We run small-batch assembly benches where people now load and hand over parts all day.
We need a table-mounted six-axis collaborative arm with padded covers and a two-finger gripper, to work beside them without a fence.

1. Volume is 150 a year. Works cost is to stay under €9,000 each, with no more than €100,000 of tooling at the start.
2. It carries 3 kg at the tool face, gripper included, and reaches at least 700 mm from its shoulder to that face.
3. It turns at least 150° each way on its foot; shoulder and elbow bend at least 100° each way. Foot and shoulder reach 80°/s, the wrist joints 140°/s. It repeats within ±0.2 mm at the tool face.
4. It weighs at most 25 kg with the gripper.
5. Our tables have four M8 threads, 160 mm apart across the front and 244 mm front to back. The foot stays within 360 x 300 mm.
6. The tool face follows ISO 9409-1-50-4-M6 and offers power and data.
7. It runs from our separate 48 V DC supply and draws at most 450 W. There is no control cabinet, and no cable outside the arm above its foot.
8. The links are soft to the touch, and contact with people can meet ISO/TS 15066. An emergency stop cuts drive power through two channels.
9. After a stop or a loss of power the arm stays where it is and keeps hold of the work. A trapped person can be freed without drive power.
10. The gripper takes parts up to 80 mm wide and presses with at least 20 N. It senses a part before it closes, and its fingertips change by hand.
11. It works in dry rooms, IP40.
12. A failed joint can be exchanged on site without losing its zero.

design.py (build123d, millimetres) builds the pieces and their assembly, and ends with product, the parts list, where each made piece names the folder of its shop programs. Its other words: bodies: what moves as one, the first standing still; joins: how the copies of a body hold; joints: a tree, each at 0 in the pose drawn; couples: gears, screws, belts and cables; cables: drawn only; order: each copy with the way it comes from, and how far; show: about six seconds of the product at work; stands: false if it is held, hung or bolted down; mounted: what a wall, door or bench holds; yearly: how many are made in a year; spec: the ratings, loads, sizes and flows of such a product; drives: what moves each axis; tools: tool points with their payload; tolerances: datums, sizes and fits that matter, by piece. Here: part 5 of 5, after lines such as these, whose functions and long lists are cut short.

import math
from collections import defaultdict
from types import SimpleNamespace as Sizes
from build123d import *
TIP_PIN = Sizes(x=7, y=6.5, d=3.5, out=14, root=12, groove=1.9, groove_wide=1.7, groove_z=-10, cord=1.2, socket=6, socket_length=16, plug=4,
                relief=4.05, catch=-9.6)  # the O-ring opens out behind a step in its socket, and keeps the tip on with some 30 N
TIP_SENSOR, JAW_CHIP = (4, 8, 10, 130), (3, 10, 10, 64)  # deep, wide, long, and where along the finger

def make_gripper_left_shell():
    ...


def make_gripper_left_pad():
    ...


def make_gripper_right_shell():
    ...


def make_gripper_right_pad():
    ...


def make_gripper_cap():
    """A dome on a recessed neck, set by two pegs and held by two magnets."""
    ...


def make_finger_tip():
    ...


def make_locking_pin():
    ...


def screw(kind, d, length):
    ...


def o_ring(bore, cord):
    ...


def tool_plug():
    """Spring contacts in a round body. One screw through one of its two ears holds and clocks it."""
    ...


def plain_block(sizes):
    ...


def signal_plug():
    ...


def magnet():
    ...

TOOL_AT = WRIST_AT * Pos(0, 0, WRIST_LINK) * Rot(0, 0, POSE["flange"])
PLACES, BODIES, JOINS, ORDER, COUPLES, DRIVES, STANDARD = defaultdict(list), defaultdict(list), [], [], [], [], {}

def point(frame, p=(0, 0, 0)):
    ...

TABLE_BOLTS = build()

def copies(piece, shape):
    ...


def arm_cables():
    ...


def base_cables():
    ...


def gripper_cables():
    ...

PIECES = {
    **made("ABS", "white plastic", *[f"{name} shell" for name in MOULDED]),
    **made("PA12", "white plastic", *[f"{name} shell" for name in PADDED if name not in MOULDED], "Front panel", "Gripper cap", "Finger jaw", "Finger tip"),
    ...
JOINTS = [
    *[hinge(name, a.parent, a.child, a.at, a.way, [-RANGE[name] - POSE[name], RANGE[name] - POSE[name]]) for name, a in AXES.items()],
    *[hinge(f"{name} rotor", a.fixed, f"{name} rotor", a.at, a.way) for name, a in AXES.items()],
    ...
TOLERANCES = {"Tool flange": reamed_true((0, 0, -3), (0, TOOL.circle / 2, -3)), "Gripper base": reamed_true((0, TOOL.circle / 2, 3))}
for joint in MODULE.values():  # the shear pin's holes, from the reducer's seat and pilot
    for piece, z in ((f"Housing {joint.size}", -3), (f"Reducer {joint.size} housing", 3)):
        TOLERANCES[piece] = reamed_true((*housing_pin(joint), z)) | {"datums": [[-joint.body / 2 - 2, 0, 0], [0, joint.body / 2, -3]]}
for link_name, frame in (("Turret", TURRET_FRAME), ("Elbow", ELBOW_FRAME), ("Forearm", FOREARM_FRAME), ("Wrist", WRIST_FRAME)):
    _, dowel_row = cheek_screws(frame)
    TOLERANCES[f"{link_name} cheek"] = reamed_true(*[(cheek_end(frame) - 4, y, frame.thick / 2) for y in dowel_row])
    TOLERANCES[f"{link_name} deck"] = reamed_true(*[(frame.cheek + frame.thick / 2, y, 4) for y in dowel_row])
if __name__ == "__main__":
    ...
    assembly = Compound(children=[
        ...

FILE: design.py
        *copies("Tool plug", tool_plug()),  # Tool plug
        *copies("Button screw M3x6 with thread lock", screw("ISO7380", 3, 6)),  # Button screw M3x6 with thread lock
        *copies("Countersunk screw M3x12 with thread lock", screw("ISO10642", 3, 12)),  # Countersunk screw M3x12 with thread lock
        *copies("Cap screw M5x14", screw("ISO4762", 5, 14)),  # Cap screw M5x14
        *copies("Gripper cap", make_gripper_cap()),  # Gripper cap
        *copies("Gripper left shell", make_gripper_left_shell()),  # Gripper left shell
        *copies("Gripper left pad", make_gripper_left_pad()),  # Gripper left pad
        *copies("Magnet", magnet()),  # Magnet
        *copies("Gripper right shell", make_gripper_right_shell()),  # Gripper right shell
        *copies("Gripper right pad", make_gripper_right_pad()),  # Gripper right pad
        *copies("Finger tip", make_finger_tip()),  # Finger tip
        *copies("Locking pin", make_locking_pin()),  # Locking pin
        *copies("Signal plug", signal_plug()),  # Signal plug
        *copies("Tip sensor", plain_block(TIP_SENSOR)),  # Tip sensor
        *copies("Pin O-ring", o_ring(TIP_PIN.groove, TIP_PIN.cord)),  # Pin O-ring
    ])

product = {
    "name": "P-Rob 2R six-axis collaborative robot arm with P-Grip gripper",
    "yearly": 150,
    "pieces": PIECES,
    "bodies": dict(BODIES),
    "joins": JOINS,
    "joints": JOINTS,
    "couples": COUPLES,
    # The gripper counts as part of the payload. Stretched level, with the gripper on and 3 kg more at the flange, shoulder and elbow carry half of their
    # peak torque. "rated" is the reducers' figure at 2000 rpm; they bear a mean torque of 108 and 49 N m, which is more than that pose asks.
    "drives": DRIVES,
    "tolerances": TOLERANCES,
    "tools": [{"on": "Tool flange-1", "at": point(TOOL_AT), "payload_kg": 3}],
    # Rails, all from the power board, which a separate, isolated supply feeds with 48 V 10 A; the robot has no mains, and its two batteries serve the release alone:
    # - drive rail, 48 V 10 A: fuse, precharge resistor and its bypass, then one pole of each of two force-guided stop relays, to the six motor bridges and nothing else;
    # - safe rail, 24 V 2 A: own fuse, then the other pole of both stop relays, to the five joints' brakes and the gripper's bridge and brake. No motor can feed it;
    # - logic rail, 24 V 1 A: own fuse, never cut, to the controllers on the drive boards (12 V for the gates, 3.3 V) and in the gripper; and 24 V 0.5 A to the computer.
    # The stop socket's two channels, each through the emergency stop and the protective stop, carry the relays' coil current: either one opens both rails without
    # any software, and the brakes close. One switches plus and the other minus, so a short between them stops the arm too; the mirror contacts are read before each start.
    # The start button is an input of the power board. The release button feeds the safe rail alone for as long as it is held: a joint that is pushed then lifts its
    # brake and shorts its motor, so that the arm is moved by hand, damped and without drive power. A lifted brake is held at half its voltage, with 2 W.
    # After a loss of the 48 V the button feeds the logic rail too, and both rails then draw on the two batteries, in series and through diodes.
    # The power board trickle-charges them and loads them before each start; the stop relays stay open while they are flat.
    # The chopper burns up to 370 W of braking power in two resistors on the base plate, from 53 V on.
    # The harness runs through each cable tube, from board to board: four loose cores of 0.75 mm2 (48 V and return, twice) and five of 0.25 mm2 (logic rail, safe rail,
    # return, CAN), in two plugs that pass the tubes. At each end of each joint a tie, a clip or the tool socket's potting keeps the twist off the plugs.
    # Each motor (red, yellow and blue), brake (two orange) and encoder reader (grey) goes to the drive board of its joint, which has the bridge, the brake's switch and the input.
    # The motors' and brakes' leads are soldered to their pads, as a joint is changed as a whole; every other cable ends in a keyed plug, which is left undrawn
    # The five thin cores run on from the drive board of axis 6 to the tool socket, and a pair to the collar's keys; the gripper board drives the servo and reads both finger sensors.
    # It lifts the servo's brake (24 V 2 W, two cores in the servo's lead) only while the fingers move, so that the work stays gripped through a stop or a loss of power.
    "cables": base_cables() + arm_cables() + gripper_cables(),
    "order": ORDER,
    "show": [
        {"move": {"shoulder": 14, "elbow": 18, "wrist": 6, "grip": 30}, "seconds": 1},
        {"move": {"grip": -3}, "seconds": 0.6},
        {"move": {"shoulder": -30, "elbow": -25, "wrist": -20}, "seconds": 1},
        {"move": {"base": 80, "forearm": 70, "flange": 100, "wrist": -70}, "seconds": 1.3},
        {"move": {"shoulder": 28, "elbow": 10, "forearm": 0, "wrist": 5, "flange": -80}, "seconds": 1.4},
        {"move": {"grip": 40}, "seconds": 0.7},
        {"move": {"base": 0, "shoulder": 0, "elbow": 0, "wrist": 0, "flange": 0, "grip": 0}, "seconds": 1.3}],
    "stands": False,
    "mounted": ["Base plate-1", *TABLE_BOLTS],
    "spec": {"grams": 21400, "volts": 48, "watts": 450, "ip": 40,
             "mates": [["Tool flange-1", "PCD 50"]]},
}
